**Background**

Refinishers, joiners and small vehicle workshops need a hand-held, gravity-feed paint spray gun for lacquers, enamels and base coats. It runs on shop compressed air. Painters hold it for long spells and clean it with thinner after every colour. Paint spitting at the start or end of a stroke spoils the work.

**Goals**

- Hold at least 550 ml of paint under a closed lid.
- Weigh no more than 500 g empty.
- Let the painter set paint flow from nothing to full, and the spray from a round cone to a flat fan that can point in any direction, all by hand.
- Start the air before the paint and stop it after.
- Need no more than 35 N at the fingers at full pull.
- Let the part that shuts off the paint come out for cleaning without a spanner.

**Constraints**

- Air: about 3 bar at the gun. It must stay tight and unharmed at 7 bar, the full line pressure.
- Air connection: G1/4 external thread to ISO 228, supplied with a tail for hose of 8 mm bore.
- Paint connection: G1/4 internal thread in the gun, so that painters' spare cups fit.
- Height with cup and hose tail, grip upright: 380 mm at most, to suit the storage cabinets.
- Abuse: a 120 N squeeze by two fingers on the trigger, and a 30 N sideways knock at mid-height of a full cup.
- Everything that paint touches must bear common thinners.
- Volume: 20,000 a year. This is a middle-priced tool; cost matters, but it must be repairable.
- Maker: a small metalworking shop that makes hand tools. It can pay for simple dies and press tools at this volume, but assembles by hand at the bench with no automatic machinery.

## Design

**Where the weight of the paint goes**

The cup comes first, because it sets height and balance. For 550 ml under a lid I want over 600 ml to the brim. A cup 85 mm across the wall and 120.5 mm high holds π × 42² × 120 = 665 ml, less 30 ml for its 25 mm bottom corner, so 635 ml. The dished lid takes back about 15 ml. A slimmer cup, 60 mm across, would need about 200 mm of height for 550 ml. That brings the gun to about 395 mm, over the cabinet limit.

An upright cup above the head would put its rim in front of the nozzle and its load far ahead of the hand. I lean it back 33 degrees from square to the needle. With the needle level, mid-height of the cup then lies directly over the top of the grip. The price is a pool on the low side: to use the last paint, the painter tips the nose down until the cup is upright, and about 1.7 ml stays even then.

The cup is 0.5 mm stainless steel. Its sheet area of about 360 cm² needs a blank some 214 mm across, 2.5 times the cup's diameter. That is too much for one draw, so it takes three with an anneal between. The rim is turned over in the die. A brass nipple is silver brazed into the floor and screws into the G1/4 port.

**One pull, two valves**

Air must lead paint. I could let the trigger push an air valve from the front, but its stem would come out forward, exactly where the bridge carries air to the head. So the air valve's stem leaves at the back, and a stirrup-shaped link round the body pulls it. The link's eye bears on a nut on the stem. Its two inward tabs start 1.5 mm short of the collar on the needle's sleeve. The valve therefore lifts 1.5 mm before any paint moves, and one stamping sets most of that lead. Both then travel another 3.5 mm, until the sleeve meets the fluid knob. Springs return them in the reverse order.

The valve shuts on a 5 mm circle in a PTFE seat, and its stem is sealed in a 5 mm bore. The areas cancel, so supply pressure does not load the shut valve. Without that balance, 7 bar would add 0.7 × 19.6 = 14 N to the pull on the link.

Both springs are 0.9 mm stainless wire. With a shear modulus of 73 GPa, Gd⁴/8D³n gives 3.1 N/mm for the needle's and 2.2 N/mm for the valve's. At full pull they are compressed 10 and 12.5 mm, which makes 31 + 27 = 58 N. The link hangs 21.5 mm below the trigger's pivot, and the ridge between the two fingers 66.5 mm below it, so the fingers feel 58 × 21.5 / 66.5 = 19 N before friction. The price is about 16 mm of finger travel. The link's pin swings equally to both sides of the vertical, so it rises and falls only 0.15 mm and the eye stays square to the stem.

Trigger and link are stampings. The trigger is a 1.5 mm S355 channel, pressed, with its holes drilled in line afterwards. The link is 2 mm C45, blanked and bent in simple press tools and hardened, because its tabs and eye rub on every pull.

**Metering and breaking up the paint**

I choose a 1.4 mm orifice as a general size for these paints. The stainless needle has a slender 20 degree tip for gradual flow and a 60 degree cone behind it that seals. The fluid knob has a 0.75 mm pitch, so the whole 3.5 mm stroke takes 4.7 turns. A leather packing seals the needle, and its nut has 2 mm left to take up wear.

The sleeve's collar is 9 mm across and the guide bush's bore 9.25 mm. With the knob and spring off, a pull of the trigger pushes the needle's tail out at least 5.4 mm behind the bush, and needle and sleeve then slide out backward by hand.

The nozzle's 2.4 mm tip stands in a 3.4 mm hole in the air cap, which leaves a 0.5 mm ring of air. The cap seats on the nozzle and so splits the air in two. Inner air leaves round the tip, and outer air goes up the two horns and flattens the cone. A side knob throttles only the horn air, over 2.5 turns. All outlets together come to 9.1 mm²; the 4.2 mm main drilling has 13.9 mm², so the jets and not the drilling set the flow.

The cap is forged brass, since its horns would waste most of a bar. A knurled ring clamps it. Slackened, it lets the cap turn to any angle.

**A body whose drillings need no plugs**

The body carries every port. Milling it from solid would cut away most of the block. Pressure die casting needs a dearer die and traps gas, which is a risk for air-tight walls and for heat treatment. I choose gravity die casting in A356, treated to T6. The die parts flat through the middle, with 2 degrees of draft and about 1 mm of stock on machined faces. Every passage is a straight drilling that starts inside a port or on the front face, where a fitting or the air cap later covers it, so none needs a plug of its own. Nickel plating protects the casting.

Knobs, nuts, glands and nipples are turned brass, from bar with standard hexagons where a spanner is needed. The union nut and hose barb are free-cutting steel. Cup pins, shoulder screws and the air valve start as cold-headed blanks. I buy the M3 lock nuts, the M5 clinch nut, two O-rings and two E-clips.

**A lid that comes off without tools**

A sprung strap hooks under two pins on the cup with a twist, and a centre screw presses the lid on its foam gasket. A 1 mm lip on each hook keeps the tight strap from twisting off. Three turns of slack let it sink 1.5 mm and pass. The vent runs up through the screw and opens 15 mm above the cup's brim, so that a leaning, full cup should not weep.

**Order at the bench**

The inlet nipple goes in first, then the valve seat, air valve, spring and plug from behind. The fan valve is built up and screwed into the side. Packing and its nut follow, then gasket and nozzle. Next come the trigger, the link and the stem nut, tightened with a spanner on the stem's flats. The guide bush, the needle with its sleeve, spring and fluid knob go in from the back, then air cap and ring from the front. The finished cup screws on, the lid is twisted into place, and barb and union nut close the air end.

**Check against the brief**

- Capacity: met, about 619 ml under the lid. I estimate that the vent's mouth stays above the paint with 600 ml and the cup leaning 43 degrees; to be tested.
- Mass: missed. I worked to 480 g, and the gun comes to about 775 g. The cup shell alone is 18 cm³ × 8 = 144 g. Aluminium would save about 95 g there and still miss, so the model keeps the steel, and the whole gun in it is still the 775 g one. Before release the whole gun, cup included, must be redrawn 275 g lighter, which will make it dearer, unless the buyer accepts 775 g.
- Height: met, 345.5 mm.
- Finger force: 19 N at the ridge, and 26 N for a finger high on the blade, 48 mm below the pivot. Met on the springs; friction to be tested.
- Flow from nothing to full: met. The fan's direction: met. Its shape from cone to fan: to be tested by spraying.
- Air before and after paint: met, by 1.5 mm of lift.
- Needle out without a spanner: met.
- 7 bar: the body's 1.5 mm wall round its 9 mm valve bore sees 0.7 × 9 / 3 = 2.1 MPa, and A356-T6 yields above 150 MPa, so its strength is met. Tightness to be tested.
- Connections: met, G1/4 at both, with a barb for 8 mm hose.
- 120 N squeeze: the trigger's cheeks at the link pin see 120 × 45 / 56 = 96 MPa, far below S355's yield. Each link screw carries about 185 N, at most about 170 MPa in its neck from bending alone. Met by calculation for the cheeks; the screw isn't shown until its nut's preload is added and the sum set against C10C's yield. The whole linkage is to be tested.
- 30 N knock: 30 × 70 / 105 = 20 MPa in the nipple, which holds, since even brass softened by brazing yields at about 120 MPa. The thin cup floor round its flange is to be tested.
- Thinners: to be tested on leather, fibre, foam and sealant.
- Repair: the needle comes out by hand, nozzle and packing with hand tools. Whether the pressed-in valve seat can be changed is to be tried.
- Cost: not costed; to be worked out for 20,000 a year before release, on the lighter gun or, if the buyer accepts 775 g, on this one.

design.py (build123d, millimetres) builds the pieces and their assembly, and ends with product, the parts list, where each made piece names the folder of its shop programs. Its other words: bodies: what moves as one, the first standing still; joins: how the copies of a body hold; joints: a tree, each at 0 in the pose drawn; after: joints that move first; holds_by: the pair that keeps a setting, or hand, or load; stops: copies that meet at the end of a range; loops: pins that close a linkage; followers: pushed along until they touch; springs: their two ends; order: each copy with the way it comes from, and how far; show: about six seconds of the product at work; stands: false if it is held, hung or bolted down; comes_out: pulls right out; along: threaded on before the wire is fixed; yearly: how many are made in a year; spec: the ratings, loads, sizes and flows of such a product; turn: leaves its place by turning. Part 1 of 2:

FILE: design.py
"""Gravity-feed paint spray gun: 1.4 mm nozzle, 600 ml cup, 3 bar."""
from functools import cache
from math import asin, degrees, hypot, radians, tan

from build123d import *


# In the gun's frame x runs back along the needle from the ring's front face. Round pieces stand on their own z.
DRAFT, STOCK = 2, 1  # of the casting, and on faces that are machined
POINT = tan(radians(31))  # a twist drill's, for each mm of radius
CONE = 0.5 / tan(radians(30))  # the length of a 60 degree seat, for each mm of diameter
RELIEF, KNURL = 1.5, 0.3  # behind a thread; depth of a knurl
OVER = Rot(X=180)

# Threads: diameter, pitch
M3, M4, M5, M8 = (3, 0.5), (4, 0.7), (5, 0.8), (8, 1)
M10, M10_FINE, M12, M13, M33 = (10, 1), (10, 0.75), (12, 1), (13, 1), (33, 1)
G14 = (13.157, 1.337)  # G1/4 to ISO 228, 55 degrees: air inlet and cup port


def axial(x, z=0):
    """A place on the needle's axis or below it; its z points back."""
    return Pos(x, 0, z) * Rot(Y=90)


def across(pin, side, y):
    """A place on an axis through the gun, y to the left (-1) or right (1); its z points out."""
    return Pos(pin[0], side * y, pin[1]) * Rot(X=-90 * side)


# Round pieces have outlines of (diameter, z), flat ones of (x, y); a third number rounds that corner.
def stud(thread, tip, shoulder):
    """A male thread with its chamfer and relief."""
    d, pitch = thread
    root, way = d - 1.4 * pitch, 1 if shoulder > tip else -1
    end = shoulder - way * RELIEF
    return [(root, tip), (d, tip + way * 0.7 * pitch), (d, end), (root, end), (root, shoulder)][::way]


def collar(d, z0, z1, edge=0.3):
    """A round with both edges broken."""
    return [(d - 2 * edge, z0), (d, z0 + edge), (d, z1 - edge), (d - 2 * edge, z1)]


def corners(flats, z0, z1):
    """The round that chamfers a hexagon's corners."""
    return [(flats - 0.3, z0), (1.16 * flats, z0 + 0.06 * flats), (1.16 * flats, z1 - 0.06 * flats), (flats - 0.3, z1)]


def groove(stem, z, d, width):
    return [(stem, z - width / 2), (d, z - width / 2), (d, z + width / 2), (stem, z + width / 2)]


def mirrored(points):
    return [(-x, *rest) for x, *rest in points[::-1]]


# Body
HALF = 9  # of its thickness
FACE_X, NECK_X, HEAD_BACK, LUG_X, BACK_X = 9, 25.5, 48.5, 87, 96.5
VALVE_Z, GRIP_X, GRIP_LENGTH, RAKE = -18, 82.5, 108, 10
PIVOT, LINK_PIN = (62, 15), (59.5, -6.5)
CUP_X, CUP_LEAN, CUP_BOSS_D, CUP_BOSS = 26.5, 33, 20.5, 33
CHAMBER_D, CHAMBER_X = 19, 12  # for the atomising air
FEED_Z, FEED_SLOPE = -7.7, 12  # the drilling from that chamber to the bridge
FAN_X, FAN_BOSS_D, FAN_BOSS = 36.5, 14, 16
FAN_Z = FEED_Z - (FAN_X - CHAMBER_X) * tan(radians(FEED_SLOPE))
NECK_STUD = (M33, FACE_X, 19)  # studs: thread, tip, shoulder
NECK = [*stud(*NECK_STUD), (32.5, NECK_STUD[2]), (32.5, NECK_X)]
# The head's ellipses: x, half width, bottom, top
HEAD = [(17, 13.5, -12.5, 15), (25, 15.5, -16, 15.5), (34, 13.5, -21.5, 19), (41, 11, -24, 21), (47.5, 8, -23.5, 14)]
PIVOT_ARM = [(32, -18, 3), (46.5, -18, 4), (HEAD_BACK, -7, 10), (HEAD_BACK, 8.5, 1.5), (66, 11.5, 3.3), (66, 20, 3.3),
             (50, 15, 5), (40, 18.5, 3), (32, 14, 3)]
# Rounded sections: place, half width, from, to, corner radii
BRIDGE = [(38, 4, -21, -13, 3.5), (44, 6, -24, -11.5, 5.5), (62, 6, -24, -11.5, 5.5), (74, HALF, -24, -11, 4), (92, HALF, -24, -11, 4)]
GRIP_ROWS = [(2, HALF, -12.5, 13, 6, 2), (-22, HALF, -12.5, 12.5, 6, 2), (-34, HALF, -12.5, 14, 6), (-54.5, HALF, -12.5, 15, 6),
             (-58, HALF, -15.5, 15, 6), (-97, HALF, -16, 16.5, 6), (-99, HALF, -15, 15.5, 6), (-104, HALF, -9.5, 9.5, 8.5),
             (-GRIP_LENGTH - 0.7, HALF, -9, 9, 8.5), (-GRIP_LENGTH - 1.2, 1, -1, 1, 0.5)]
FINGER_SPUR = [(-40, 2, -55, -53, 0.8), (-38, 5.5, -55.5, -52.5, 1.2), (-32, 8, -56.5, -53, 1.2), (-24, 8.5, -58, -53, 1.2),
               (-17, 8.5, -59, -51, 1.2), (-12, 8.5, -60, -46, 1.2), (-7.5, 8.5, -61, -38, 1.2)]
THUMB_SPUR = [(8, 8, -44, -20, 1.2), (13, 8, -33, -20.5, 1.2), (19, 8, -27.5, -21.5, 1.2), (26, 8, -25.5, -22, 1.2),
              (31, 5.5, -25.5, -22.5, 1.2), (33, 2, -25, -23, 0.8)]
PANEL_HALF, PANEL_TIP, PANEL_TOP, PANEL_BOTTOM, PANEL_RIB, FIELD_WIDTH, EMBOSS = 9, -42, -58.5, -97.5, 1.3, 12, 0.5

GRIP = Pos(GRIP_X, 0, VALVE_Z) * Rot(Y=-RAKE)
INLET = GRIP * Pos(Z=-GRIP_LENGTH) * OVER
CUP_SEAT = Pos(X=CUP_X) * Rot(Y=CUP_LEAN) * Pos(Z=CUP_BOSS)
FAN = across((FAN_X, FAN_Z), -1, FAN_BOSS)

# The body's ports: mouth (z points out), thread with its depth, drills with their depths
NOZZLE_END, PACKING_X, VALVE_X, FAN_SEAT, BUSH_SEAT = 25.5, 36, 63, 11, 8.5
AIR_BORE, FAN_BORE, PAINT_BORE, NEEDLE_HOLE, LUG_HOLE, SEAT_POCKET, SEAT_LENGTH = 5, 3, 6, 3.5, 11.2, 8, 3.5
NOZZLE_SEAT = [(9, NOZZLE_END - 1.5), (PAINT_BORE, NOZZLE_END)]  # a bored cone of 90 degrees, which parts air from paint
PORTS = {
    "nozzle": (axial(FACE_X) * OVER, (M10, 13.5), [(9, NOZZLE_SEAT[0][1] - FACE_X - 0.2), (PAINT_BORE, 23), (NEEDLE_HOLE, 28)]),
    "bush": (axial(BACK_X), (M13, 7), [(13.5, 0), (12, BUSH_SEAT), (LUG_HOLE, 11)]),
    "packing": (axial(HEAD_BACK), (M8, 9.5), [(8.5, 0), (7, HEAD_BACK - PACKING_X, 0)]),
    "valve": (axial(BACK_X, VALVE_Z), (M10, 10.5), [(10.5, 0), (9, BACK_X - VALVE_X), (SEAT_POCKET, BACK_X - VALVE_X + SEAT_LENGTH, 0), (AIR_BORE, 50)]),
    "fan": (FAN, (M10, 9), [(10.5, 0), (9, FAN_SEAT), (FAN_BORE, FAN_BOSS)]),
    "cup": (CUP_SEAT, (G14, 15.5), [(13.5, 0), (11.8, 18, 0)]),
    "paint": (CUP_SEAT * Pos(X=2), None, [(5, CUP_BOSS - 2)]),  # on the port's low side, clear of the nozzle's seat
    "inlet": (INLET, (M12, 15), [(12.5, 0), (11, 90), (8, GRIP_LENGTH - 1)]),
    "atomising air": (Pos(CHAMBER_X, 0, FEED_Z) * Rot(Y=FEED_SLOPE - 90), None, [(4.2, 42)]),
    "horn air": (Pos(FACE_X, -6, -11.8) * Rot(Y=-90), None, [(FAN_BORE, FAN_X - FACE_X - 1)]),
}

# Retaining ring and air cap
RING_LENGTH, RING_LIP, RING_RELIEF = 18.5, 1.5, (6, 33.4, 2)  # grooves: place, diameter, width
RING_KNURL = (38.5, 7, 12.5, 96)  # knurls: diameter, from, to, teeth
RING = [(36, 0), (37, 0.5), *collar(*RING_KNURL[:3], 0.4), (37.2, 17, 2), (35, RING_LENGTH)]
RING_BORE = [(30.4, -1), (30.4, RING_LIP), (32, RING_LIP), (32, RING_LENGTH)]
CAP_FACE, CAP_BACK, HORN_TIP, HORN_ROOT, HORN_WIDTH, HORN_SLOPE = -5, 4.5, -11.5, 5.5, 5.5, 30
CAP_DISH = (12, 0.8)  # diameter and depth of the machined face round the tip
CAP = [(23, HORN_TIP), (25, HORN_TIP + 0.5, 1), (30, -0.5), (30, RING_LIP), (31.6, RING_LIP), (31.6, CAP_BACK)]
CAP_HOLE, CAP_BORE = 3.4, [(8, -3.8), (16, -1), (16, CAP_BACK - 1), (18, CAP_BACK)]
CAP_JETS = [(Pos(0, 11, CAP_BACK), 2.2, 12),  # mouth, diameter, depth: up the horn
            (Pos(0, HORN_ROOT, CAP_FACE) * Rot(X=HORN_SLOPE) * Pos(Z=-4) * Rot(X=90), 1.5, 4),  # out of the horn
            (Pos(5, 0, CAP_FACE) * OVER, 0.8, 3)]  # beside the tip

# Nozzle
GASKET, GASKET_SQUEEZE = (23, CHAMBER_D, 1.5), 0.3  # flat rings: outside, inside, thickness
ORIFICE, SEAT_X, NOZZLE_FLATS, NOZZLE_HEX, NOZZLE_STUD = 1.4, -2.5, 10, (-0.5, CAP_BACK - 1), (M10, 21, 9.5)
FLANGE_X, TIP_X = FACE_X - GASKET[2] + GASKET_SQUEEZE, CAP_FACE - 0.3  # the tip stands proud of the cap's face
NEEDLE_SEAT = [(d, SEAT_X + (d - ORIFICE) * CONE) for d in (ORIFICE, 5)]
NOZZLE = [(2.4, TIP_X), (2.4, -3.5), (8, NOZZLE_HEX[0]), *corners(NOZZLE_FLATS, *NOZZLE_HEX)[:2], (11.6, NOZZLE_HEX[1]),
          CAP_BORE[2], (23, 7), (23, FLANGE_X), (18.8, FLANGE_X), (18.8, NOZZLE_STUD[2]), *stud(*NOZZLE_STUD),
          (8.6, NOZZLE_SEAT[0][1] + 0.2), NOZZLE_SEAT[1]]
NOZZLE_DRILLS = [(5.2, NOZZLE_END - 0.7), (3, NOZZLE_END + 0.8)]
AIR_HOLES, AIR_HOLE, AIR_CIRCLE = 6, 1.5, 6.4

# Needle, packing and flow control
AIR_LEAD, STROKE = 1.5, 3.5  # the air valve's lift before the needle moves, and the needle's
NEEDLE_D, NEEDLE_LENGTH = 3, 108
NEEDLE_POINT = [(0.6, 0), (1.3, 2), (2, 2 + 0.7 * CONE), (NEEDLE_D, 5.5)]  # a slender tip meters the paint, and the cone behind it seals
SLEEVE_X, SLEEVE_LENGTH, SLEEVE_D, SLEEVE_BORE, GUIDE, GUIDE_PLAY = 73, 20, 7.5, 2.5, 9.25, 0.25
NEEDLE_X = SEAT_X - NEEDLE_POINT[1][1] - (ORIFICE - NEEDLE_POINT[1][0]) * CONE
# The sleeve slips over the needle's tail and is pressed on a short land, up to a shoulder
SHOULDER, LAND, LAND_D, TAIL_D = SLEEVE_X - NEEDLE_X, 4, SLEEVE_BORE + 0.03, SLEEVE_BORE - 0.04
NEEDLE = [*NEEDLE_POINT, (NEEDLE_D, SHOULDER), (LAND_D, SHOULDER), (LAND_D, SHOULDER + LAND),
          (TAIL_D, SHOULDER + LAND + 1), (TAIL_D, NEEDLE_LENGTH - 0.5), (TAIL_D - 0.2, NEEDLE_LENGTH)]
PACKING, PACKED = (7, NEEDLE_D - 0.1, 3), 2.6  # as cut, and its length under the nut
PACKING_FLATS, PACKING_STUD = 9, (M8, 4, 12)  # the nut's plain nose leaves 2 to take up wear
PACKING_NUT = [(6.6, 0), *stud(*PACKING_STUD), *corners(PACKING_FLATS, PACKING_STUD[2], 16)]
# The collar passes the bush, so that the needle draws out backward; a land of the same size runs in the bush
COLLAR_D = GUIDE - GUIDE_PLAY
SLEEVE = [*collar(COLLAR_D, 0, 3), (SLEEVE_D, 3), (SLEEVE_D, LUG_X - SLEEVE_X - 0.5), (COLLAR_D, LUG_X - SLEEVE_X + 0.5),
          (COLLAR_D, SLEEVE_LENGTH - 0.3), (COLLAR_D - 0.6, SLEEVE_LENGTH)]
BUSH_THREAD, BUSH_START, BUSH_END = M13, -5.5, 5  # leaves a wall round the knob's thread
BUSH_TAP, BUSH_SLOT = (M10_FINE, 9.7), (2, 1.5)  # width and depth for a 2 x 12 screwdriver
BUSH = [(LUG_HOLE - 0.2, LUG_X - BACK_X), *[(d, -BUSH_SEAT - (12 - d) / 2 * POINT) for d in (LUG_HOLE - 0.2, 11.6)],
        *collar(BUSH_THREAD[0], BUSH_START, BUSH_END, 0.7)]
KNOB_X, KNOB_KNURL = SLEEVE_X + SLEEVE_LENGTH + STROKE, (13, 16, 26.5, 24)
KNOB_STUD, KNOB_POCKET = (M10_FINE, 0, KNOB_KNURL[1]), (6.5, 21.5, 0)  # the spring's pocket
KNOB = [*stud(*KNOB_STUD), *collar(*KNOB_KNURL[:3], 1)[:2], (KNOB_KNURL[0], KNOB_KNURL[2] - 0.6, 1.5), (8.5, KNOB_KNURL[2])]
NEEDLE_SPRING = dict(wire=0.9, outer=6.2, active_coils=13, free_length=31.5, fitted_length=STROKE + KNOB_POCKET[1])

# Air valve
SEAL_BORE, STEM_D, VALVE_O_RING, VALVE_SEAL = 5, 4.9, (3.2, 1), (28, 3.35, 1.3)  # O-rings: bore, cord; then their groove
EYE_X, VALVE_HEAD, STEM_FLATS = 110.5, 2.5, (4, 40, 4)  # across, from, length: a spanner holds the stem there against its nut
SOFT_SEAT = [*collar(SEAT_POCKET + 0.1, 0, SEAT_LENGTH)[:2], (SEAT_POCKET + 0.1, SEAT_LENGTH)]
VALVE_STUD = (M4, EYE_X - VALVE_X + 6.5, EYE_X - VALVE_X)
VALVE = [(AIR_BORE - 2, -1), (AIR_BORE + 2, 1), (AIR_BORE + 2, VALVE_HEAD), (STEM_D, VALVE_HEAD),
         *groove(STEM_D, *VALVE_SEAL), (STEM_D, VALVE_STUD[2]), *stud(*VALVE_STUD)]
PLUG_FLATS, PLUG_TIP = 12, -9
PLUG_STUD, PLUG_LEAD_IN = (M10, PLUG_TIP, 0), [(SEAL_BORE + 0.6, PLUG_TIP), (SEAL_BORE, PLUG_TIP + 0.8), (SEAL_BORE, PLUG_TIP + 1.3)]
PLUG = [*stud(*PLUG_STUD), *corners(PLUG_FLATS, 0, 6)]
VALVE_SPRING = dict(wire=0.9, outer=7, active_coils=12, free_length=29.5, fitted_length=round(BACK_X + PLUG_TIP - VALVE_X - VALVE_HEAD, 1))

# Stem nut
STEM_NUT_FLATS, STEM_NUT_TAP, STEM_NUT_DRILL = 8, (M4, 7.6), (3.3, 9)
STEM_NUT = [(7.1, 0), (7.7, 0.3), *corners(STEM_NUT_FLATS, 4, 11.5)]

# Fan valve
FAN_HEAD, FAN_KNURL = 3.5, (14.5, 5.5, 10, 30)  # a plain band lies behind the knurl
FAN_TRAVEL, FAN_CONE, FAN_O_RING, FAN_SEAL = 2, -FAN_SEAT - 3 * POINT, (4.2, 1), (-0.7, 4.35, 1.3)
GLAND_HEAD, GLAND_FLOOR, GLAND_D, GLAND_DRILL, GLAND_STUD = 3, -2.5, 6, 4.2, (M10, -7.5, 0)
GLAND = [*stud(*GLAND_STUD), *corners(PLUG_FLATS, 0, GLAND_HEAD)]
GLAND_BORE = [(GLAND_DRILL, GLAND_FLOOR), (GLAND_D, GLAND_FLOOR), (GLAND_D, GLAND_HEAD - 0.6), (GLAND_D + 0.6, GLAND_HEAD)]
CLIP = 0.6  # thickness of both E-clips
FAN_STEM, FAN_LAND, FAN_STUD = 4, GLAND_D - 0.1, (M5, -8.5, GLAND_FLOOR + 0.5)
FAN_CLIP = (GLAND_STUD[1] - FAN_TRAVEL - CLIP / 2, 3.2, CLIP + 0.05)  # groove for DIN 6799 3.2
FAN_KNOB = [(FAN_BORE - 2, FAN_CONE - 1), (FAN_STEM, FAN_CONE + (FAN_STEM - FAN_BORE) / 2), *groove(FAN_STEM, *FAN_CLIP), (FAN_STEM, FAN_STUD[1]),
            *stud(*FAN_STUD)[1:], (FAN_LAND, FAN_STUD[2]), *groove(FAN_LAND, *FAN_SEAL), (FAN_LAND, FAN_HEAD), *collar(FAN_KNURL[0], FAN_HEAD, FAN_KNURL[2], 0.5)]

# Trigger, link and their shoulder screws
SHEET, LINK_SHEET, BEND = 1.5, 2, 1.5  # a bend's inside radius, in thicknesses, is the least that C45 bears
SIDE_PLAY, PIN_HOLE, TAIL_HOLE = 0.4, 4.5, 3.1
CHEEK = HALF + SIDE_PLAY + SHEET
TRIGGER = [(58, 19, 4), (66.3, 19, 4), (66.3, -3, 25), (60, -20, 30), (53, -35.5, 60), (41.5, -67.5, 12), (25, -69.5), (25, -29), (42, -29), (55, -3, 25)]
# The blade's sections: x and z of the front, slope, half width
BLADE = [(45, -14, 9, CHEEK), (43.5, -22, 9, CHEEK - 0.6), (41.5, -32, 10, 9), (39.5, -42, 11, 8), (37.5, -53, 12, 7.5),
         (35.5, -60, 20, 7.5), (33, -65, 36, 7.5), (28.5, -69.5, 55, 7.5)]
RIDGE, RIDGE_R, RIDGE_BEND = Pos(44, 0, -51.5) * Rot(Y=12), 4, 3  # between the two fingers
NOTCH_Z, NOTCH = -28, 15.5  # where the bridge passes through
LINK_SIDE, LINK_WIDTH, EYE_HOLE, TAB_X, TAB_BOTTOM, TAB_TOP, TAB_GAP = CHEEK + SIDE_PLAY + LINK_SHEET, 10, 5.3, SLEEVE_X - AIR_LEAD, -10.5, 2, 5
STRIP_TOP, STRIP_BOTTOM, TAB_ROOT = VALVE_Z + LINK_WIDTH / 2, VALVE_Z - LINK_WIDTH / 2, TAB_X - (BEND + 1) * LINK_SHEET
LINK_EAR = [(64.5, TAB_TOP, 6), (52, -5, 5), (59.5, -14.5, 6), (59.5, STRIP_BOTTOM, 4)]
LINK_RELIEF = [(TAB_ROOT - 1.3, STRIP_TOP, 1.2), (TAB_ROOT - 1.3, TAB_BOTTOM, 1.2)]  # beside the tab's bend
TAB = [(8, TAB_BOTTOM), (TAB_GAP / 2, -5, 1), (TAB_GAP / 2, TAB_TOP, 1)]  # bears on the sleeve's collar
EYE = [(8, LINK_WIDTH / 2), (4, 6.5, 6)]
SCREW_HEAD, RECESS = (7, 2.4, 1.5), (4.2, 1, 1.5)  # diameter, height, radius; span, width, depth
RECESS_CORE = [(2.6, SCREW_HEAD[1]), (0.8, SCREW_HEAD[1] - RECESS[2])]  # takes the point of a Phillips bit
SCREW_SHANK, SCREW_TAIL, PIVOT_SHANK, LINK_SHANK = PIN_HOLE - 0.2, 6.5, 2 * CHEEK - SHEET + SIDE_PLAY, LINK_SHEET + 2 * SIDE_PLAY

# Air inlet: a G1/4 hose union with a 60 degree seat, and a barb for 8 mm hose and its clip
INLET_FLATS, INLET_END, INLET_BORE = 14, 18, 6.5
GRIP_STUD, HOSE_STUD = (M12, -13.5, 0), (G14, INLET_END, 5)
INLET_NIPPLE = [*stud(*GRIP_STUD), *corners(INLET_FLATS, 0, HOSE_STUD[2]), *stud(*HOSE_STUD)]
INLET_SEAT = [(INLET_BORE, INLET_END - 3.5 * CONE), (10, INLET_END)]
UNION_FLATS, UNION_Z, UNION_HEX, UNION_LENGTH = 15, 10.5, 13, 15.5
UNION_TAP, UNION_DRILL, UNION_HOLE = (G14, 10), (11.8, 13.5, 0), 8.7
UNION = [*corners(UNION_FLATS, 0, UNION_HEX)[:2], (17.4, 5.8), (16.2, 6.5), (17.4, 7.2), *corners(UNION_FLATS, 0, UNION_HEX)[2:],
         (14.7, 15, 1.5), (11.5, UNION_LENGTH)]
BARB_D, BARB_BORE, BARB_END, BARB_PITCH, BARBS, BARB_COLLAR = 8.5, 5, 37.5, 4, 4, UNION_Z + UNION_DRILL[1] - INLET_END
BARB_TEETH = [(d, BARB_END - k * BARB_PITCH + z) for k in range(BARBS, 0, -1) for d, z in ((BARB_D, -2), (7.8, -0.4), (BARB_D, 0))]
BARB = [(7, -3 * CONE), (11.3, 1.3 * CONE), (11.3, BARB_COLLAR), (BARB_D, BARB_COLLAR), *BARB_TEETH, (BARB_D, BARB_END - 2.5, 8), (7.3, BARB_END)]

# Cup and lid; heights count from the cup's bottom
CUP_R, CUP_HEIGHT, CUP_CORNER, CUP_HOLE, WALL = 42.5, 120.5, 25, 13.3, 0.5
BEAD, SKIRT = 2, 2  # the rim is turned over in the die, and stays open underneath
CUP_NUT_D, CUP_NUT_FLATS, CUP_NUT_HEIGHT, CUP_NUT_SEAM = 18.5, 17, 7, (4.7, 16.4, 0.8)
CUP_NUT = collar(CUP_NUT_D, 0, CUP_NUT_HEIGHT, 0.5)
BOSS_WASHER, CUP_WASHER = [(CUP_NUT_D, CUP_HOLE, t) for t in (2, 1)]  # hard fibre; it sets by a tenth under the nut
# The nipple drops in from above; its thin flange carries the floor, and the paint drains over it into a funnel
NIPPLE_STUD, NIPPLE_BORE, NIPPLE_FLANGE, NIPPLE_TOP = (G14, -23, -0.8), 8, 32, WALL + 1.5
NIPPLE = [*stud(*NIPPLE_STUD), (G14[0], NIPPLE_STUD[2]), (G14[0], WALL), (NIPPLE_FLANGE, WALL), (NIPPLE_FLANGE, WALL + 0.5), (CUP_NUT_FLATS, NIPPLE_TOP)]
FUNNEL = [(NIPPLE_BORE, NIPPLE_TOP - 2.5), (NIPPLE_BORE + 5, NIPPLE_TOP)]
CUP_PIN_Z, CUP_PIN_D, STRAP_TURN = 105, 6.5, -39  # the pins stand wherever the cup's thread pulls up tight
CUP_PIN = [*collar(8.5, 0, 3), (CUP_PIN_D, 3), *collar(CUP_PIN_D, 3, 10.5, 0.6)[2:]]
RIVET_D, RIVET_GRIP = 4, WALL + 0.1

RIVET = [(5, -RIVET_GRIP - 1.2), (6, -RIVET_GRIP - 0.7), (6, -RIVET_GRIP), (RIVET_D, -RIVET_GRIP), (RIVET_D, 0)]

LID_GASKET, LID_SQUEEZE, LID_HOLE = (91.7, 83, 3), 1, 3.2  # the gasket is wider than the lid's channel, and wedges in it
LID_Z, LID_R = CUP_HEIGHT + LID_GASKET[2] - LID_SQUEEZE, 46
LID = [(LID_HOLE / 2, -WALL / 2), (3.5, -WALL / 2), (7, -2.5), (41.2, -6),  # radius, z
       (41.5, WALL / 2), (LID_R, WALL / 2), (LID_R, -2)]
STRAP_R, STRAP_HALF, STRAP_TOP, STRAP_END, SLOT, HOOK_Z = 49, 8, 130, 90, 8.5, CUP_PIN_Z - CUP_PIN_D / 2
LIP, SINK = [(-3.3, HOOK_Z + 1.3, 1.5), (-1.6, HOOK_Z, 3)], 1.5  # holds the pin in its hook until the slack strap sinks
LEG = [(STRAP_HALF, STRAP_END + 3, 7), (-STRAP_HALF, STRAP_END, 3), (-STRAP_HALF, HOOK_Z - 1, 1.5), *LIP,
       (CUP_PIN_D / 2, HOOK_Z, 3), (CUP_PIN_D / 2, HOOK_Z + SLOT, 3), (-STRAP_HALF, HOOK_Z + SLOT + 1, 1.5)]
HUB, STRAP_HOLE = [(25, STRAP_HALF), (6, 15, 15)], 6.4  # for an M5 clinch nut
LID_KNURL, PILOT, LID_TURNS = (18, 9.5, 13, 36), 3, 3
VENT_D, VENT_WELL = 1.2, (2, 10)  # the vent runs up the screw, and opens above the paint of a full, leaning cup
LID_STUD, LID_CLIP = (M5, 0, LID_KNURL[1]), (-WALL - LID_TURNS * M5[1] - CLIP / 2, 2.3, CLIP + 0.05)  # groove for DIN 6799 2.3
LID_SCREW = [*collar(PILOT, -5, 0)[:2], *groove(PILOT, *LID_CLIP), (PILOT, 0), *stud(*LID_STUD), *collar(*LID_KNURL[:3])]


def rounded(outline):
    """The face inside an outline."""
    with BuildSketch() as sketch:
        with BuildLine():
            Polyline([p[:2] for p in outline], close=True)
        make_face()
        for x, y, radius in (p for p in outline if len(p) > 2):
            fillet(sketch.vertices().sort_by_distance((x, y, 0))[0], radius)
    return sketch.sketch


def turned(outline):
    with BuildPart() as part:
        with BuildSketch(Plane.XZ):
            add(rounded([(0, outline[0][1]), *[(d / 2, *rest) for d, *rest in outline if d], (0, outline[-1][1])]))
        revolve(axis=Axis.Z)
    return part.part


def drilled(d, depth, point=POINT):
    """A hole down from z = 0."""
    return turned([(0, -depth - point * d / 2), (d, -depth), (d, STOCK)])


def tapped(thread, depth):
    return drilled(thread[0], depth, 0)


def hex_bar(flats, z0=-50, z1=50):
    with BuildPart() as part:
        with BuildSketch(Plane.XY.offset(z0)):
            RegularPolygon(flats / 2, 6, major_radius=False)
        extrude(amount=z1 - z0)
    return part.part


def knurl(d, z0, z1, teeth):
    """The grooves of a straight knurl."""
    with BuildPart() as part:
        with BuildSketch(Plane.XY.offset(z0)), PolarLocations(d / 2, teeth):
            Polygon((-KNURL, 0), (0.1, -0.5), (0.1, 0.5), align=None)
        extrude(amount=z1 - z0)
    return part.part


def flat_ring(outside, inside, thickness):
    with BuildPart() as part:
        with BuildSketch():
            Circle(outside / 2)
            Circle(inside / 2, mode=Mode.SUBTRACT)
        extrude(amount=thickness)
    return part.part


def coil(wire, outer, fitted_length, **_):
    return flat_ring(outer, outer - 2 * wire, fitted_length)


def lofted(rows, plane, ruled=False):
    """A cast bar through rounded sections that are drafted both ways from the parting."""
    with BuildPart() as part:
        for place, half, low, high, *radii in rows:
            fall = half * tan(radians(DRAFT))
            side = [(half, low + fall, radii[0]), (half, high - fall, radii[-1])]
            with BuildSketch(plane.offset(place)):
                add(rounded([(0, low), *side, (0, high), *mirrored(side)]))
        loft(ruled=ruled)
    return part.part


def plate(outline, half):
    """A cast plate, drafted both ways from the parting."""
    with BuildPart() as part:
        with BuildSketch(Plane.XZ):
            add(rounded(outline))
        extrude(amount=half, taper=DRAFT)
        fillet(part.faces().sort_by(Axis.Y)[0].edges(), 2.4)
        mirror(about=Plane.XZ)
    return part.part


def blend(shape, boss, radius):
    joined = shape + boss
    return joined.fillet(radius, new_edges(shape, boss, combined=joined))


def head():
    with BuildPart() as barrel:
        for x, half, bottom, top in HEAD:
            with BuildSketch(Plane.YZ.offset(x)), Locations((0, (top + bottom) / 2)):
                Ellipse((top - bottom) / 2, half, rotation=-90)
        loft()
    cup_boss = turned([(CUP_BOSS_D, 6 - CUP_BOSS), (CUP_BOSS_D, -0.6), (CUP_BOSS_D - 2, STOCK), (0, STOCK + 0.5)])
    fan_boss = turned([(FAN_BOSS_D + 1, 2 - FAN_BOSS), (FAN_BOSS_D - 0.2, STOCK)])
    return blend(blend(barrel.part, CUP_SEAT * Rot(Z=180) * cup_boss, 6), FAN * fan_boss, 2)


def lug():
    """The back of the body, which carries the guide bush and the valve plug."""
    with BuildPart() as part:
        with BuildSketch(Plane.YZ):
            add(rounded([(0, -26.5), (HALF, -26.2, 4), (HALF, HALF - 0.3, 8.5), (0, HALF)]))
        extrude(amount=BACK_X + 5)
        front, back = LUG_X - 0.3, BACK_X + 0.8
        add(plate([(front, -35, 3), (back, -35, 3), (back, 20, 3), (front, 20, 3)], 14), mode=Mode.INTERSECT)
        faces = part.faces().sort_by(Axis.X)
        fillet([edge for edge in faces[0].edges() + faces[-1].edges() if edge.center().Y > 0.1], 1.8)
        mirror(about=Plane.XZ)
    return part.part


def grip():
    """The grip with its two spurs and a ribbed panel on each side."""
    bar = lofted(GRIP_ROWS, Plane.XY.rotated((0, 0, -90)), ruled=True)
    side = [(PANEL_HALF, PANEL_BOTTOM, 5), (PANEL_HALF, PANEL_TOP, 4)]
    with BuildPart() as part:
        add(blend(blend(bar, lofted(FINGER_SPUR, Plane.YZ), 2), lofted(THUMB_SPUR, Plane.YZ), 2))
        with BuildSketch(Plane.XZ):
            add(rounded([*side, (0, PANEL_TIP, 1.5), *mirrored(side)]))
            offset(amount=-PANEL_RIB, mode=Mode.SUBTRACT)
        extrude(amount=HALF + EMBOSS, both=True)
        with BuildSketch(Plane.XZ.offset(HALF - EMBOSS), Plane.XZ.offset(-HALF)), Locations((0, (PANEL_TOP + PANEL_BOTTOM) / 2 + 1.5)):
            RectangleRounded(FIELD_WIDTH, PANEL_TOP - PANEL_BOTTOM - 4, 2.5)
        extrude(amount=EMBOSS, mode=Mode.SUBTRACT)
    return part.part


def casting():
    """The body as it leaves the die, which parts at y = 0."""
    with BuildPart() as part:
        add(head())
        add(plate(PIVOT_ARM, HALF))
        add(axial(0) * turned([(0, FACE_X - STOCK - 0.7), (M33[0] + 2 * STOCK, FACE_X - STOCK), (34.5, NECK_X - 1.5), (27, NECK_X + 2)]))
        add([lofted(BRIDGE, Plane.YZ, ruled=True), lug(), GRIP * grip()])
    return part.part


def port(mouth, tap, drills):
    with BuildPart() as part:
        add([drilled(*drill) for drill in drills])
        if tap:
            add(tapped(*tap))
    return mouth * part.part


def make_body():
    with BuildPart() as part:
        add(casting())
        add(axial(0) * (turned([(40, 0), (40, NECK_X)]) - turned(NECK)), mode=Mode.SUBTRACT)
        add(PORTS["nozzle"][0] * drilled(CHAMBER_D, CHAMBER_X - FACE_X, 0), mode=Mode.SUBTRACT)
        with BuildSketch(FAN, CUP_SEAT, INLET):
            Circle(12)
        with BuildSketch(Plane.YZ.offset(BACK_X)):
            SlotCenterToCenter(-2 * VALVE_Z, 20, rotation=90)
        extrude(amount=3 * STOCK, mode=Mode.SUBTRACT)
        add([port(*sizes) for sizes in PORTS.values()], mode=Mode.SUBTRACT)
        add(axial(0) * turned([(NOZZLE_SEAT[0][0], CHAMBER_X), *NOZZLE_SEAT]), mode=Mode.SUBTRACT)
        with Locations(across(PIVOT, 1, 0)):
            Hole(PIN_HOLE / 2, 2 * HALF)
    return part.part


def cap_forging():
    tip = HORN_TIP - STOCK
    flank = [(12, 0), (12, -2), (HORN_WIDTH / 2 + 1, -4, 3), (HORN_WIDTH / 2, tip, 1.5)]
    with BuildPart() as part:
        with BuildSketch(Plane.XZ):
            add(rounded(flank + mirrored(flank)))
        extrude(amount=17, both=True)
        add(turned([(26.5, tip), (32, -2)]), mode=Mode.INTERSECT)
        add(turned([(2 * (HORN_ROOT + (CAP_FACE - tip) * tan(radians(HORN_SLOPE))), tip), (2 * HORN_ROOT, CAP_FACE)]), mode=Mode.SUBTRACT)
        add(turned([(17, CAP_FACE - CAP_DISH[1]), (33, CAP_FACE + 2), (34, CAP_BACK + STOCK)]))
    return part.part


def make_air_cap():
    with BuildPart() as part:
        add(cap_forging())
        add(turned(CAP), mode=Mode.INTERSECT)
        add([turned(CAP_BORE), turned([(CAP_DISH[0], HORN_TIP), (CAP_DISH[0], CAP_FACE)])], mode=Mode.SUBTRACT)
        Hole(CAP_HOLE / 2)
        for mouth, d, depth in CAP_JETS:
            with PolarLocations(0, 2):
                add(mouth * drilled(d, depth), mode=Mode.SUBTRACT)
    return part.part


def make_retaining_ring():
    with BuildPart() as part:
        add(turned(RING))
        add(knurl(*RING_KNURL), mode=Mode.SUBTRACT)
        add([turned(RING_BORE), turned(groove(0, *RING_RELIEF))], mode=Mode.SUBTRACT)
        add(Pos(Z=RING_LENGTH) * tapped(M33, RING_LENGTH - RING_RELIEF[0]), mode=Mode.SUBTRACT)
    return part.part


def make_nozzle():
    with BuildPart() as part:
        add(turned(NOZZLE))
        add(hex_bar(15, *NOZZLE_HEX) - hex_bar(NOZZLE_FLATS), mode=Mode.SUBTRACT)
        add([Pos(Z=NOZZLE_END) * drilled(*drill) for drill in NOZZLE_DRILLS], mode=Mode.SUBTRACT)
        Hole(ORIFICE / 2)
        add(turned(NEEDLE_SEAT), mode=Mode.SUBTRACT)
        with PolarLocations(AIR_CIRCLE, AIR_HOLES, start_angle=180 / AIR_HOLES):
            Hole(AIR_HOLE / 2)
    return part.part


def make_nozzle_gasket():
    return flat_ring(*GASKET)


def make_needle():
    return turned(NEEDLE)


def make_needle_sleeve():
    with BuildPart() as part:
        add(turned(SLEEVE))
        Hole(SLEEVE_BORE / 2)
    return part.part


def make_packing():
    return flat_ring(*PACKING)


def hex_fitting(outline, flats, bore):
    with BuildPart() as part:
        add(turned(outline))
        add(hex_bar(flats), mode=Mode.INTERSECT)
        Hole(bore / 2)
    return part.part


def make_packing_nut():
    return hex_fitting(PACKING_NUT, PACKING_FLATS, NEEDLE_HOLE)


def make_guide_bush():
    with BuildPart() as part:
        add(turned(BUSH))
        Hole(GUIDE / 2)
        add(Pos(Z=BUSH_END) * tapped(*BUSH_TAP), mode=Mode.SUBTRACT)
        with BuildSketch(Plane.XY.offset(BUSH_END)):
            Rectangle(2 * BUSH_THREAD[0], BUSH_SLOT[0])
        extrude(amount=-BUSH_SLOT[1], mode=Mode.SUBTRACT)
    return part.part


def thumb_screw(outline, grip):
    with BuildPart() as part:
        add(turned(outline))
        add(knurl(*grip), mode=Mode.SUBTRACT)
    return part.part


def make_fluid_knob():
    with BuildPart() as part:
        add(thumb_screw(KNOB, KNOB_KNURL))
        add(OVER * drilled(*KNOB_POCKET), mode=Mode.SUBTRACT)
    return part.part


def make_needle_spring():
    return coil(**NEEDLE_SPRING)


def make_valve_spring():
    return coil(**VALVE_SPRING)


def make_air_valve():
    flats, start, length = STEM_FLATS
    with BuildPart() as part:
        add(turned(VALVE))
        with BuildSketch(Plane.XY.offset(start)), GridLocations(0, flats + STEM_D, 1, 2):
            Rectangle(STEM_D, STEM_D)
        extrude(amount=length, mode=Mode.SUBTRACT)
    return part.part


def make_valve_seat():
    with BuildPart() as part:
        add(turned(SOFT_SEAT))
        Hole(AIR_BORE / 2)
    return part.part


def make_valve_plug():
    with BuildPart() as part:
        add(hex_fitting(PLUG, PLUG_FLATS, SEAL_BORE))
        add(turned(PLUG_LEAD_IN), mode=Mode.SUBTRACT)
    return part.part


def make_stem_nut():
    with BuildPart() as part:
        add(turned(STEM_NUT))
        add(hex_bar(STEM_NUT_FLATS), mode=Mode.INTERSECT)
        add([OVER * drilled(*STEM_NUT_DRILL), OVER * tapped(*STEM_NUT_TAP)], mode=Mode.SUBTRACT)
    return part.part


def make_fan_gland():
    with BuildPart() as part:
        add(hex_fitting(GLAND, PLUG_FLATS, M5[0]))
        add(turned(GLAND_BORE), mode=Mode.SUBTRACT)
    return part.part


def make_fan_knob():
    return thumb_screw(FAN_KNOB, FAN_KNURL)


@cache
def channel(inset):
    """The trigger's form, open at the back: its outside or, inset by the sheet, its inside."""
    with BuildPart() as part:
        for x, z, slope, half in BLADE:
            side = half - inset
            with BuildSketch(Pos(x, 0, z) * Rot(Y=slope)):
                with BuildLine():
                    ThreePointArc((half, side), (inset, 0), (half, -side))
                    Polyline((half, -side), (28, -side), (28, side), (half, side))
                make_face()
        loft()
        extrude(part.faces().sort_by(Axis.Z)[-1], amount=42, dir=(0, 0, 1))
        with Locations(RIDGE):
            Torus(RIDGE_R, RIDGE_BEND - inset)
    return part.part


def make_trigger():
    with BuildPart() as part:
        add(channel(0))
        with BuildSketch(Plane.XZ):
            add(rounded(TRIGGER))
        extrude(amount=2 * CHEEK, both=True, mode=Mode.INTERSECT)
        add(channel(SHEET), mode=Mode.SUBTRACT)
        with BuildSketch(Plane.YZ):
            SlotOverall(-2 * NOTCH_Z, NOTCH, rotation=90)
        extrude(amount=PIVOT[0], mode=Mode.SUBTRACT)
        with Locations(across(PIVOT, 1, 0), across(LINK_PIN, 1, 0)):
            Hole(TAIL_HOLE / 2)
        add(across(PIVOT, -1, CHEEK) * drilled(PIN_HOLE, 2 * SHEET), mode=Mode.SUBTRACT)
    return part.part


def stirrup(front, back, half, sheet):
    """The edge of a strip that is bent to a U, open toward -x."""
    with BuildSketch() as sketch:
        for t, mode in (0, Mode.ADD), (sheet, Mode.SUBTRACT):
            radius = (BEND + 1) * sheet - t
            add(rounded([(front, t - half), (back - t, t - half, radius), (back - t, half - t, radius), (front, half - t)]), mode=mode)
    return sketch.sketch


def lozenge(quarter):
    """The widened middle of a strip."""
    top = quarter + mirrored(quarter)
    return rounded(top + [(-x, -y, *radius) for x, y, *radius in top])

def make_link():
    """A stirrup round the body."""
    with BuildPart() as tab:
        extrude(stirrup(TAB_ROOT - 0.1, TAB_X, LINK_SIDE, LINK_SHEET), amount=20, both=True)
        with BuildSketch(Plane.YZ):
            add(rounded([(LINK_SIDE, TAB_BOTTOM), *TAB, (LINK_SIDE, TAB_TOP)]))
        extrude(amount=TAB_X, mode=Mode.INTERSECT)
        mirror(about=Plane.XZ)
    with BuildPart() as part:
        extrude(stirrup(0, EYE_X, LINK_SIDE, LINK_SHEET), amount=30, both=True)
        with BuildSketch(Plane.XZ):
            add(rounded([(TAB_ROOT, TAB_TOP), *LINK_EAR, (EYE_X, STRIP_BOTTOM), (EYE_X, STRIP_TOP), *LINK_RELIEF, (TAB_ROOT, TAB_BOTTOM)]))
            with Locations(LINK_PIN):
                Circle(PIN_HOLE / 2, mode=Mode.SUBTRACT)
        extrude(amount=LINK_SIDE, both=True, mode=Mode.INTERSECT)
        add(tab.part)
        with BuildSketch(Plane.YZ.offset(EYE_X)), Locations((0, VALVE_Z)):
            add(lozenge(EYE))
        extrude(amount=-LINK_SHEET)
        add(axial(EYE_X, VALVE_Z) * drilled(EYE_HOLE, LINK_SHEET), mode=Mode.SUBTRACT)
    return part.part


def shoulder_screw(shank):
    span, wide, deep = RECESS
    run_out = -shank - M3[1]
    with BuildPart() as part:
        add(turned([(M3[0], -shank - SCREW_TAIL), (M3[0], run_out), (2.7, run_out), (2.7, -shank),
                    (SCREW_SHANK, -shank), (SCREW_SHANK, 0), (SCREW_HEAD[0], 0), SCREW_HEAD, *RECESS_CORE]))
        with BuildSketch(Plane.XY.offset(SCREW_HEAD[1])):  # the recess's wings have straight walls
            Rectangle(span, wide)
            Rectangle(wide, span)
        extrude(amount=-deep, mode=Mode.SUBTRACT)
    return part.part


def make_pivot_screw():
    return shoulder_screw(PIVOT_SHANK)


def make_link_screw():
    return shoulder_screw(LINK_SHANK)


def make_inlet_nipple():
    with BuildPart() as part:
        add(hex_fitting(INLET_NIPPLE, INLET_FLATS, INLET_BORE))
        add(turned(INLET_SEAT), mode=Mode.SUBTRACT)
    return part.part


def make_union_nut():
    with BuildPart() as part:
        add(hex_fitting(UNION, UNION_FLATS, UNION_HOLE))
        add([OVER * drilled(*UNION_DRILL), OVER * tapped(*UNION_TAP)], mode=Mode.SUBTRACT)
    return part.part


def make_hose_barb():
    with BuildPart() as part:
        add(turned(BARB))
        Hole(BARB_BORE / 2)
    return part.part


def make_cup_nipple():
    with BuildPart() as part:
        add(turned(NIPPLE))
        Hole(NIPPLE_BORE / 2)
        add(turned(FUNNEL), mode=Mode.SUBTRACT)
    return part.part


def make_cup_nut():
    return hex_fitting([*CUP_NUT[:2], *groove(CUP_NUT_D, *CUP_NUT_SEAM), *CUP_NUT[2:]], CUP_NUT_FLATS, G14[0])


def make_boss_washer():
    return flat_ring(*BOSS_WASHER)


def make_cup_washer():
    return flat_ring(*CUP_WASHER)


def make_cup():
    with BuildPart() as part:
        with BuildSketch(Plane.YZ):
            with BuildLine():
                floor = Line((CUP_HOLE / 2, WALL / 2), (CUP_R - CUP_CORNER, WALL / 2))
                corner = JernArc(floor @ 1, floor % 1, CUP_CORNER - WALL / 2, 90)
                side = Line(corner @ 1, (CUP_R - WALL / 2, CUP_HEIGHT - BEAD))
                rim = JernArc(side @ 1, side % 1, BEAD - WALL / 2, -180)
                PolarLine(rim @ 1, SKIRT, -90)
            trace(line_width=WALL)
        revolve(axis=Axis.Z)
        with Locations(Pos(Z=CUP_PIN_Z) * Rot(Y=90)):
            Hole(RIVET_D / 2)
    return part.part


def make_cup_pin():
    return turned(RIVET + CUP_PIN)


def make_lid():
    with BuildPart() as part:
        with BuildSketch(Plane.YZ):
            with BuildLine():
                FilletPolyline(LID, radius=2.5 * WALL)
            trace(line_width=WALL)
        revolve(axis=Axis.Z)
    return part.part


def make_lid_gasket():
    return flat_ring(*LID_GASKET)


def make_lid_strap():
    with BuildPart() as part:
        with BuildSketch(Plane.YZ, Plane.YZ.rotated((0, 0, 180))):
            add(rounded([(STRAP_HALF, STRAP_TOP), *LEG, (-STRAP_HALF, STRAP_TOP)]))
        extrude(amount=STRAP_R)
        with BuildSketch(Plane.ZX):
            add(stirrup(0, STRAP_TOP, STRAP_R, SHEET))
        extrude(amount=2 * STRAP_HALF, both=True, mode=Mode.INTERSECT)
        with BuildSketch(Plane.XY.offset(STRAP_TOP)):
            add(lozenge(HUB))
        extrude(amount=-SHEET)
        with Locations((0, 0, STRAP_TOP)):
            Hole(STRAP_HOLE / 2)
    return part.part


def make_lid_screw():
    with BuildPart() as part:
        add(thumb_screw(LID_SCREW, LID_KNURL))
        Hole(VENT_D / 2)
        add(Pos(Z=LID_KNURL[2]) * drilled(*VENT_WELL), mode=Mode.SUBTRACT)
    return part.part


def make_o_ring(bore, cord):
    with BuildPart() as part:
        Torus((bore + cord) / 2, cord / 2)
    return part.part


def make_clip(outside, inside):
    with BuildPart() as part:
        add(flat_ring(outside, inside, CLIP))
        Box(outside, 0.85 * inside, 2, align=(Align.MIN, Align.CENTER, Align.CENTER), mode=Mode.SUBTRACT)
    return part.part


def make_nut():
    return hex_fitting([*corners(5.5, 0, 2.4), (4.4, 4)], 5.5, M3[0])


def make_clinch_nut():
    with BuildPart() as part:
        add(turned([(STRAP_HOLE, -0.9), (STRAP_HOLE, 0), (8.7, 0), (8.7, 2)]))
        Hole(M5[0] / 2)
    return part.part


GUN = Pos(Z=INLET_END + BARB_END) * (INLET * OVER).inverse()  # held with the grip upright
CUP = GUN * CUP_SEAT * Pos(Z=BOSS_WASHER[2] + CUP_NUT_HEIGHT + CUP_WASHER[2]) * Rot(Z=STRAP_TURN)
BACK, SIDE, DOWN = GUN * axial(0), GUN * FAN, GUN * INLET

if __name__ == "__main__":
    link_screw, cup_pin, nut = make_link_screw(), make_cup_pin(), make_nut()
    assembly = Compound(children=[
        GUN * make_body(),  # Body-1
        BACK * make_air_cap(),  # Air cap-1
        BACK * make_retaining_ring(),  # Retaining ring-1
        BACK * make_nozzle(),  # Nozzle-1
        GUN * axial(FLANGE_X) * make_nozzle_gasket(),  # Nozzle gasket-1
        GUN * axial(NEEDLE_X) * make_needle(),  # Needle-1
        GUN * axial(SLEEVE_X) * make_needle_sleeve(),  # Needle sleeve-1
        GUN * axial(PACKING_X) * make_packing(),  # Packing-1
        GUN * axial(PACKING_X + PACKED) * make_packing_nut(),  # Packing nut-1
        GUN * axial(BACK_X) * make_guide_bush(),  # Guide bush-1
        GUN * axial(SLEEVE_X + SLEEVE_LENGTH) * make_needle_spring(),  # Needle spring-1
        GUN * axial(KNOB_X) * make_fluid_knob(),  # Fluid knob-1
        GUN * axial(VALVE_X - SEAT_LENGTH, VALVE_Z) * make_valve_seat(),  # Valve seat-1
        GUN * axial(VALVE_X, VALVE_Z) * make_air_valve(),  # Air valve-1
        GUN * axial(VALVE_X + VALVE_SEAL[0], VALVE_Z) * make_o_ring(*VALVE_O_RING),  # Valve O-ring-1
        GUN * axial(VALVE_X + VALVE_HEAD, VALVE_Z) * make_valve_spring(),  # Valve spring-1
        GUN * axial(BACK_X, VALVE_Z) * Rot(Z=30) * make_valve_plug(),  # Valve plug-1
        GUN * axial(EYE_X, VALVE_Z) * make_stem_nut(),  # Stem nut-1
        SIDE * make_fan_gland(),  # Fan gland-1
        SIDE * make_fan_knob(),  # Fan knob-1
        SIDE * Pos(Z=FAN_SEAL[0]) * make_o_ring(*FAN_O_RING),  # Fan O-ring-1
        SIDE * Pos(Z=FAN_CLIP[0] - CLIP / 2) * make_clip(7, FAN_CLIP[1]),  # Fan clip-1
        GUN * make_trigger(),  # Trigger-1
        GUN * make_link(),  # Link-1
        GUN * across(PIVOT, -1, PIVOT_SHANK - CHEEK + SHEET) * Rot(Z=30) * make_pivot_screw(),  # Pivot screw-1
        *[GUN * across(LINK_PIN, side, CHEEK + LINK_SHANK) * Rot(Z=30) * link_screw for side in (-1, 1)],  # Link screw
        GUN * across(PIVOT, 1, CHEEK) * nut,  # Nut-1
        *[GUN * across(LINK_PIN, side, CHEEK - SHEET) * OVER * nut for side in (-1, 1)],  # Nut
        DOWN * make_inlet_nipple(),  # Inlet nipple-1
        DOWN * Pos(Z=UNION_Z) * Rot(Z=30) * make_union_nut(),  # Union nut-1
        DOWN * Pos(Z=INLET_END) * make_hose_barb(),  # Hose barb-1
        GUN * CUP_SEAT * make_boss_washer(),  # Boss washer-1
        GUN * CUP_SEAT * Pos(Z=BOSS_WASHER[2]) * make_cup_nut(),  # Cup nut-1
        CUP * Pos(Z=-CUP_WASHER[2]) * make_cup_washer(),  # Cup washer-1
        CUP * make_cup(),  # Cup-1
        CUP * make_cup_nipple(),  # Cup nipple-1
        *[CUP * Pos(Z=CUP_PIN_Z) * Rot(Y=angle) * Pos(Z=CUP_R) * cup_pin for angle in (90, -90)],  # Cup pin
        CUP * Pos(Z=LID_Z - LID_GASKET[2]) * make_lid_gasket(),  # Lid gasket-1
        CUP * Pos(Z=LID_Z) * make_lid(),  # Lid-1
        CUP * make_lid_strap(),  # Lid strap-1
        CUP * Pos(Z=STRAP_TOP - SHEET) * OVER * make_clinch_nut(),  # Clinch nut-1
        CUP * Pos(Z=LID_Z) * make_lid_screw(),  # Lid screw-1
        CUP * Pos(Z=LID_Z + LID_CLIP[0] - CLIP / 2) * make_clip(6, LID_CLIP[1]),  # Lid clip-1
    ])


def at(place, x=0, y=0, z=0):
    return list((place * Pos(x, y, z)).position)


def way(place, x=0, y=0, z=1):
    return list(Vector(at(place, x, y, z)) - place.position)


def threads(male, thread, z0, z1, place=Pos()):
    return {"male": male, "d": thread[0], "pitch": thread[1], "from": at(place, z=z0), "to": at(place, z=z1)}


def made(name, material, finish, male=(), female=(), **more):
    listed = [threads(True, *t) for t in male] + [threads(False, *t) for t in female]
    return name, {"folder": name.lower().replace(" ", "_"), "material": material, "finish": finish, "threads": listed, **more}


def put(name, place, travel):
    """A step of assembly along the z of a place; a negative travel comes from the other end."""
    return {"put": [name], "from": way(place, z=travel / abs(travel)), "travel": abs(travel)}


BRASS, STAINLESS, STRIP = "brass C360", "stainless steel 304", "structural steel S355"
WIRE = "stainless spring steel 301"
FIBRE, PE_FOAM = "card", "foam"  # vulcanised fibre and closed-cell polyethylene, which bear paint thinners
RED, YELLOW = "#7a3028 plastic", "#c9c092 zinc"  # bare red fibre and yellow passivated zinc
OFFSET = PIVOT[0] - LINK_PIN[0]
PULL = sum(degrees(asin(x / hypot(OFFSET, PIVOT[1] - LINK_PIN[1]))) for x in (OFFSET, AIR_LEAD + STROKE - OFFSET))
FREE_PLAY, UNHOOK, FAN_OPEN, FLOW_SHUT = -3.6, 20, 360 * FAN_TRAVEL / M5[1], -360 * STROKE / M10_FINE[1]
SLACK = {"lid screw": 360 * LID_TURNS, "strap.slide": -SINK}

product = {
    "name": "Gravity-feed paint spray gun",
    "yearly": 20000,
    "pieces": dict([
        # The casting is heat treated to T6 before it is machined
        made("Body", "aluminium A356", "nickel", [(*NECK_STUD, axial(0))], [(tap[0], 0, -tap[1], mouth) for mouth, tap, _ in PORTS.values() if tap]),
        made("Air cap", "brass CW617N", "brass"),
        made("Retaining ring", BRASS, "brass", female=[(M33, RING_RELIEF[0], RING_LENGTH)]),
        made("Nozzle", "stainless steel 303", "stainless steel", [NOZZLE_STUD]),
        made("Nozzle gasket", "leather", "brown leather"),
        made("Needle", "stainless steel 303", "stainless steel"),
        made("Needle sleeve", BRASS, "nickel"),
        made("Packing", "leather", "brown leather"),
        made("Packing nut", BRASS, "nickel", [PACKING_STUD]),
        made("Guide bush", BRASS, "nickel", [(BUSH_THREAD, BUSH_START, BUSH_END)], [(M10_FINE, BUSH_END, BUSH_END - BUSH_TAP[1])]),
        made("Needle spring", WIRE, "stainless steel"),
        made("Fluid knob", BRASS, "nickel", [KNOB_STUD]),
        made("Valve seat", "PTFE", "white plastic"),
        made("Air valve", "brass C260", "brass", [VALVE_STUD]),
        made("Valve spring", WIRE, "stainless steel"),
        made("Valve plug", BRASS, "nickel", [PLUG_STUD]),
        made("Stem nut", BRASS, "nickel", female=[(*STEM_NUT_TAP, 0)]),
        made("Fan gland", BRASS, "nickel", [GLAND_STUD], [(M5, GLAND_FLOOR, GLAND_STUD[1])]),
        made("Fan knob", BRASS, "nickel", [FAN_STUD]),
        made("Trigger", STRIP, "chrome"),
        made("Link", "steel C45", "nickel"),
        made("Pivot screw", "cold-heading steel C10C", "zinc steel", [(M3, -PIVOT_SHANK - SCREW_TAIL, -PIVOT_SHANK)]),
        made("Link screw", "cold-heading steel C10C", YELLOW, [(M3, -LINK_SHANK - SCREW_TAIL, -LINK_SHANK)]),
        made("Inlet nipple", BRASS, "nickel", [GRIP_STUD, HOSE_STUD]),
        made("Union nut", "free-cutting steel 11SMnPb30", YELLOW, female=[(*UNION_TAP, 0)]),
        made("Hose barb", "free-cutting steel 11SMnPb30", YELLOW),
        made("Boss washer", FIBRE, RED),
        made("Cup nut", BRASS, "nickel", female=[(G14, 0, CUP_NUT_HEIGHT)]),
        made("Cup washer", FIBRE, RED),
        made("Cup", STAINLESS, "polished stainless steel"),
        made("Cup nipple", BRASS, "brass", [NIPPLE_STUD]),
        made("Cup pin", "brass C260", "nickel", set=True),
        made("Lid gasket", PE_FOAM, "white plastic"),
        made("Lid", STAINLESS, "polished stainless steel"),
        made("Lid strap", STRIP, "chrome"),
        made("Lid screw", BRASS, "nickel", [LID_STUD]),
        ("Nut", {"bought": "ISO10511 M3"}),
        ("Clinch nut", {"bought": "CLINCH M5"}),
        ("Valve O-ring", {"bought": "ORING 3.2x1", "material": "rubber FKM"}),
        ("Fan O-ring", {"bought": "ORING 4.2x1", "material": "rubber FKM"}),
        ("Fan clip", {"bought": "DIN6799 3.2", "material": STAINLESS, "finish": "stainless steel"}),
        ("Lid clip", {"bought": "DIN6799 2.3", "material": STAINLESS, "finish": "stainless steel"}),
    ]),
    "bodies": {  # packing nut, nozzle, cup and union nut turn only under a spanner, and count as part of the gun
        "gun": ["Body-1"], "link": ["Link-1"], "ring": ["Retaining ring-1"], "cap": ["Air cap-1"],
        "trigger": ["Trigger-1", "Pivot screw-1", "Link screw-1", "Link screw-2", "Nut-1", "Nut-2", "Nut-3"],
        "air valve": ["Air valve-1", "Stem nut-1", "Valve O-ring-1"], "needle": ["Needle-1", "Needle sleeve-1"],
        "fluid knob": ["Fluid knob-1"], "fan knob": ["Fan knob-1", "Fan O-ring-1", "Fan clip-1"],
        "lid": ["Lid-1", "Lid gasket-1"], "strap": ["Lid strap-1", "Clinch nut-1"], "lid screw": ["Lid screw-1", "Lid clip-1"],
    },

    "joins": [  # anaerobic sealant also locks and seals inlet nipple, valve plug, stem nut, fan gland, guide bush and cup nut
        ["Needle-1", "Needle sleeve-1", "press"], ["Valve seat-1", "Body-1", "press"], ["Lid gasket-1", "Lid-1", "press"],
        ["Cup nipple-1", "Cup-1", "solder"],  # silver brazed all over its flange, which leaves no crevice
        ["Cup pin-1", "Cup-1", "stake"], ["Cup pin-2", "Cup-1", "stake"],  # riveted with sealant; the wall flattens under them
        ["Clinch nut-1", "Lid strap-1", "press"],  # it holds by the strap's metal that flows into its undercut
    ],
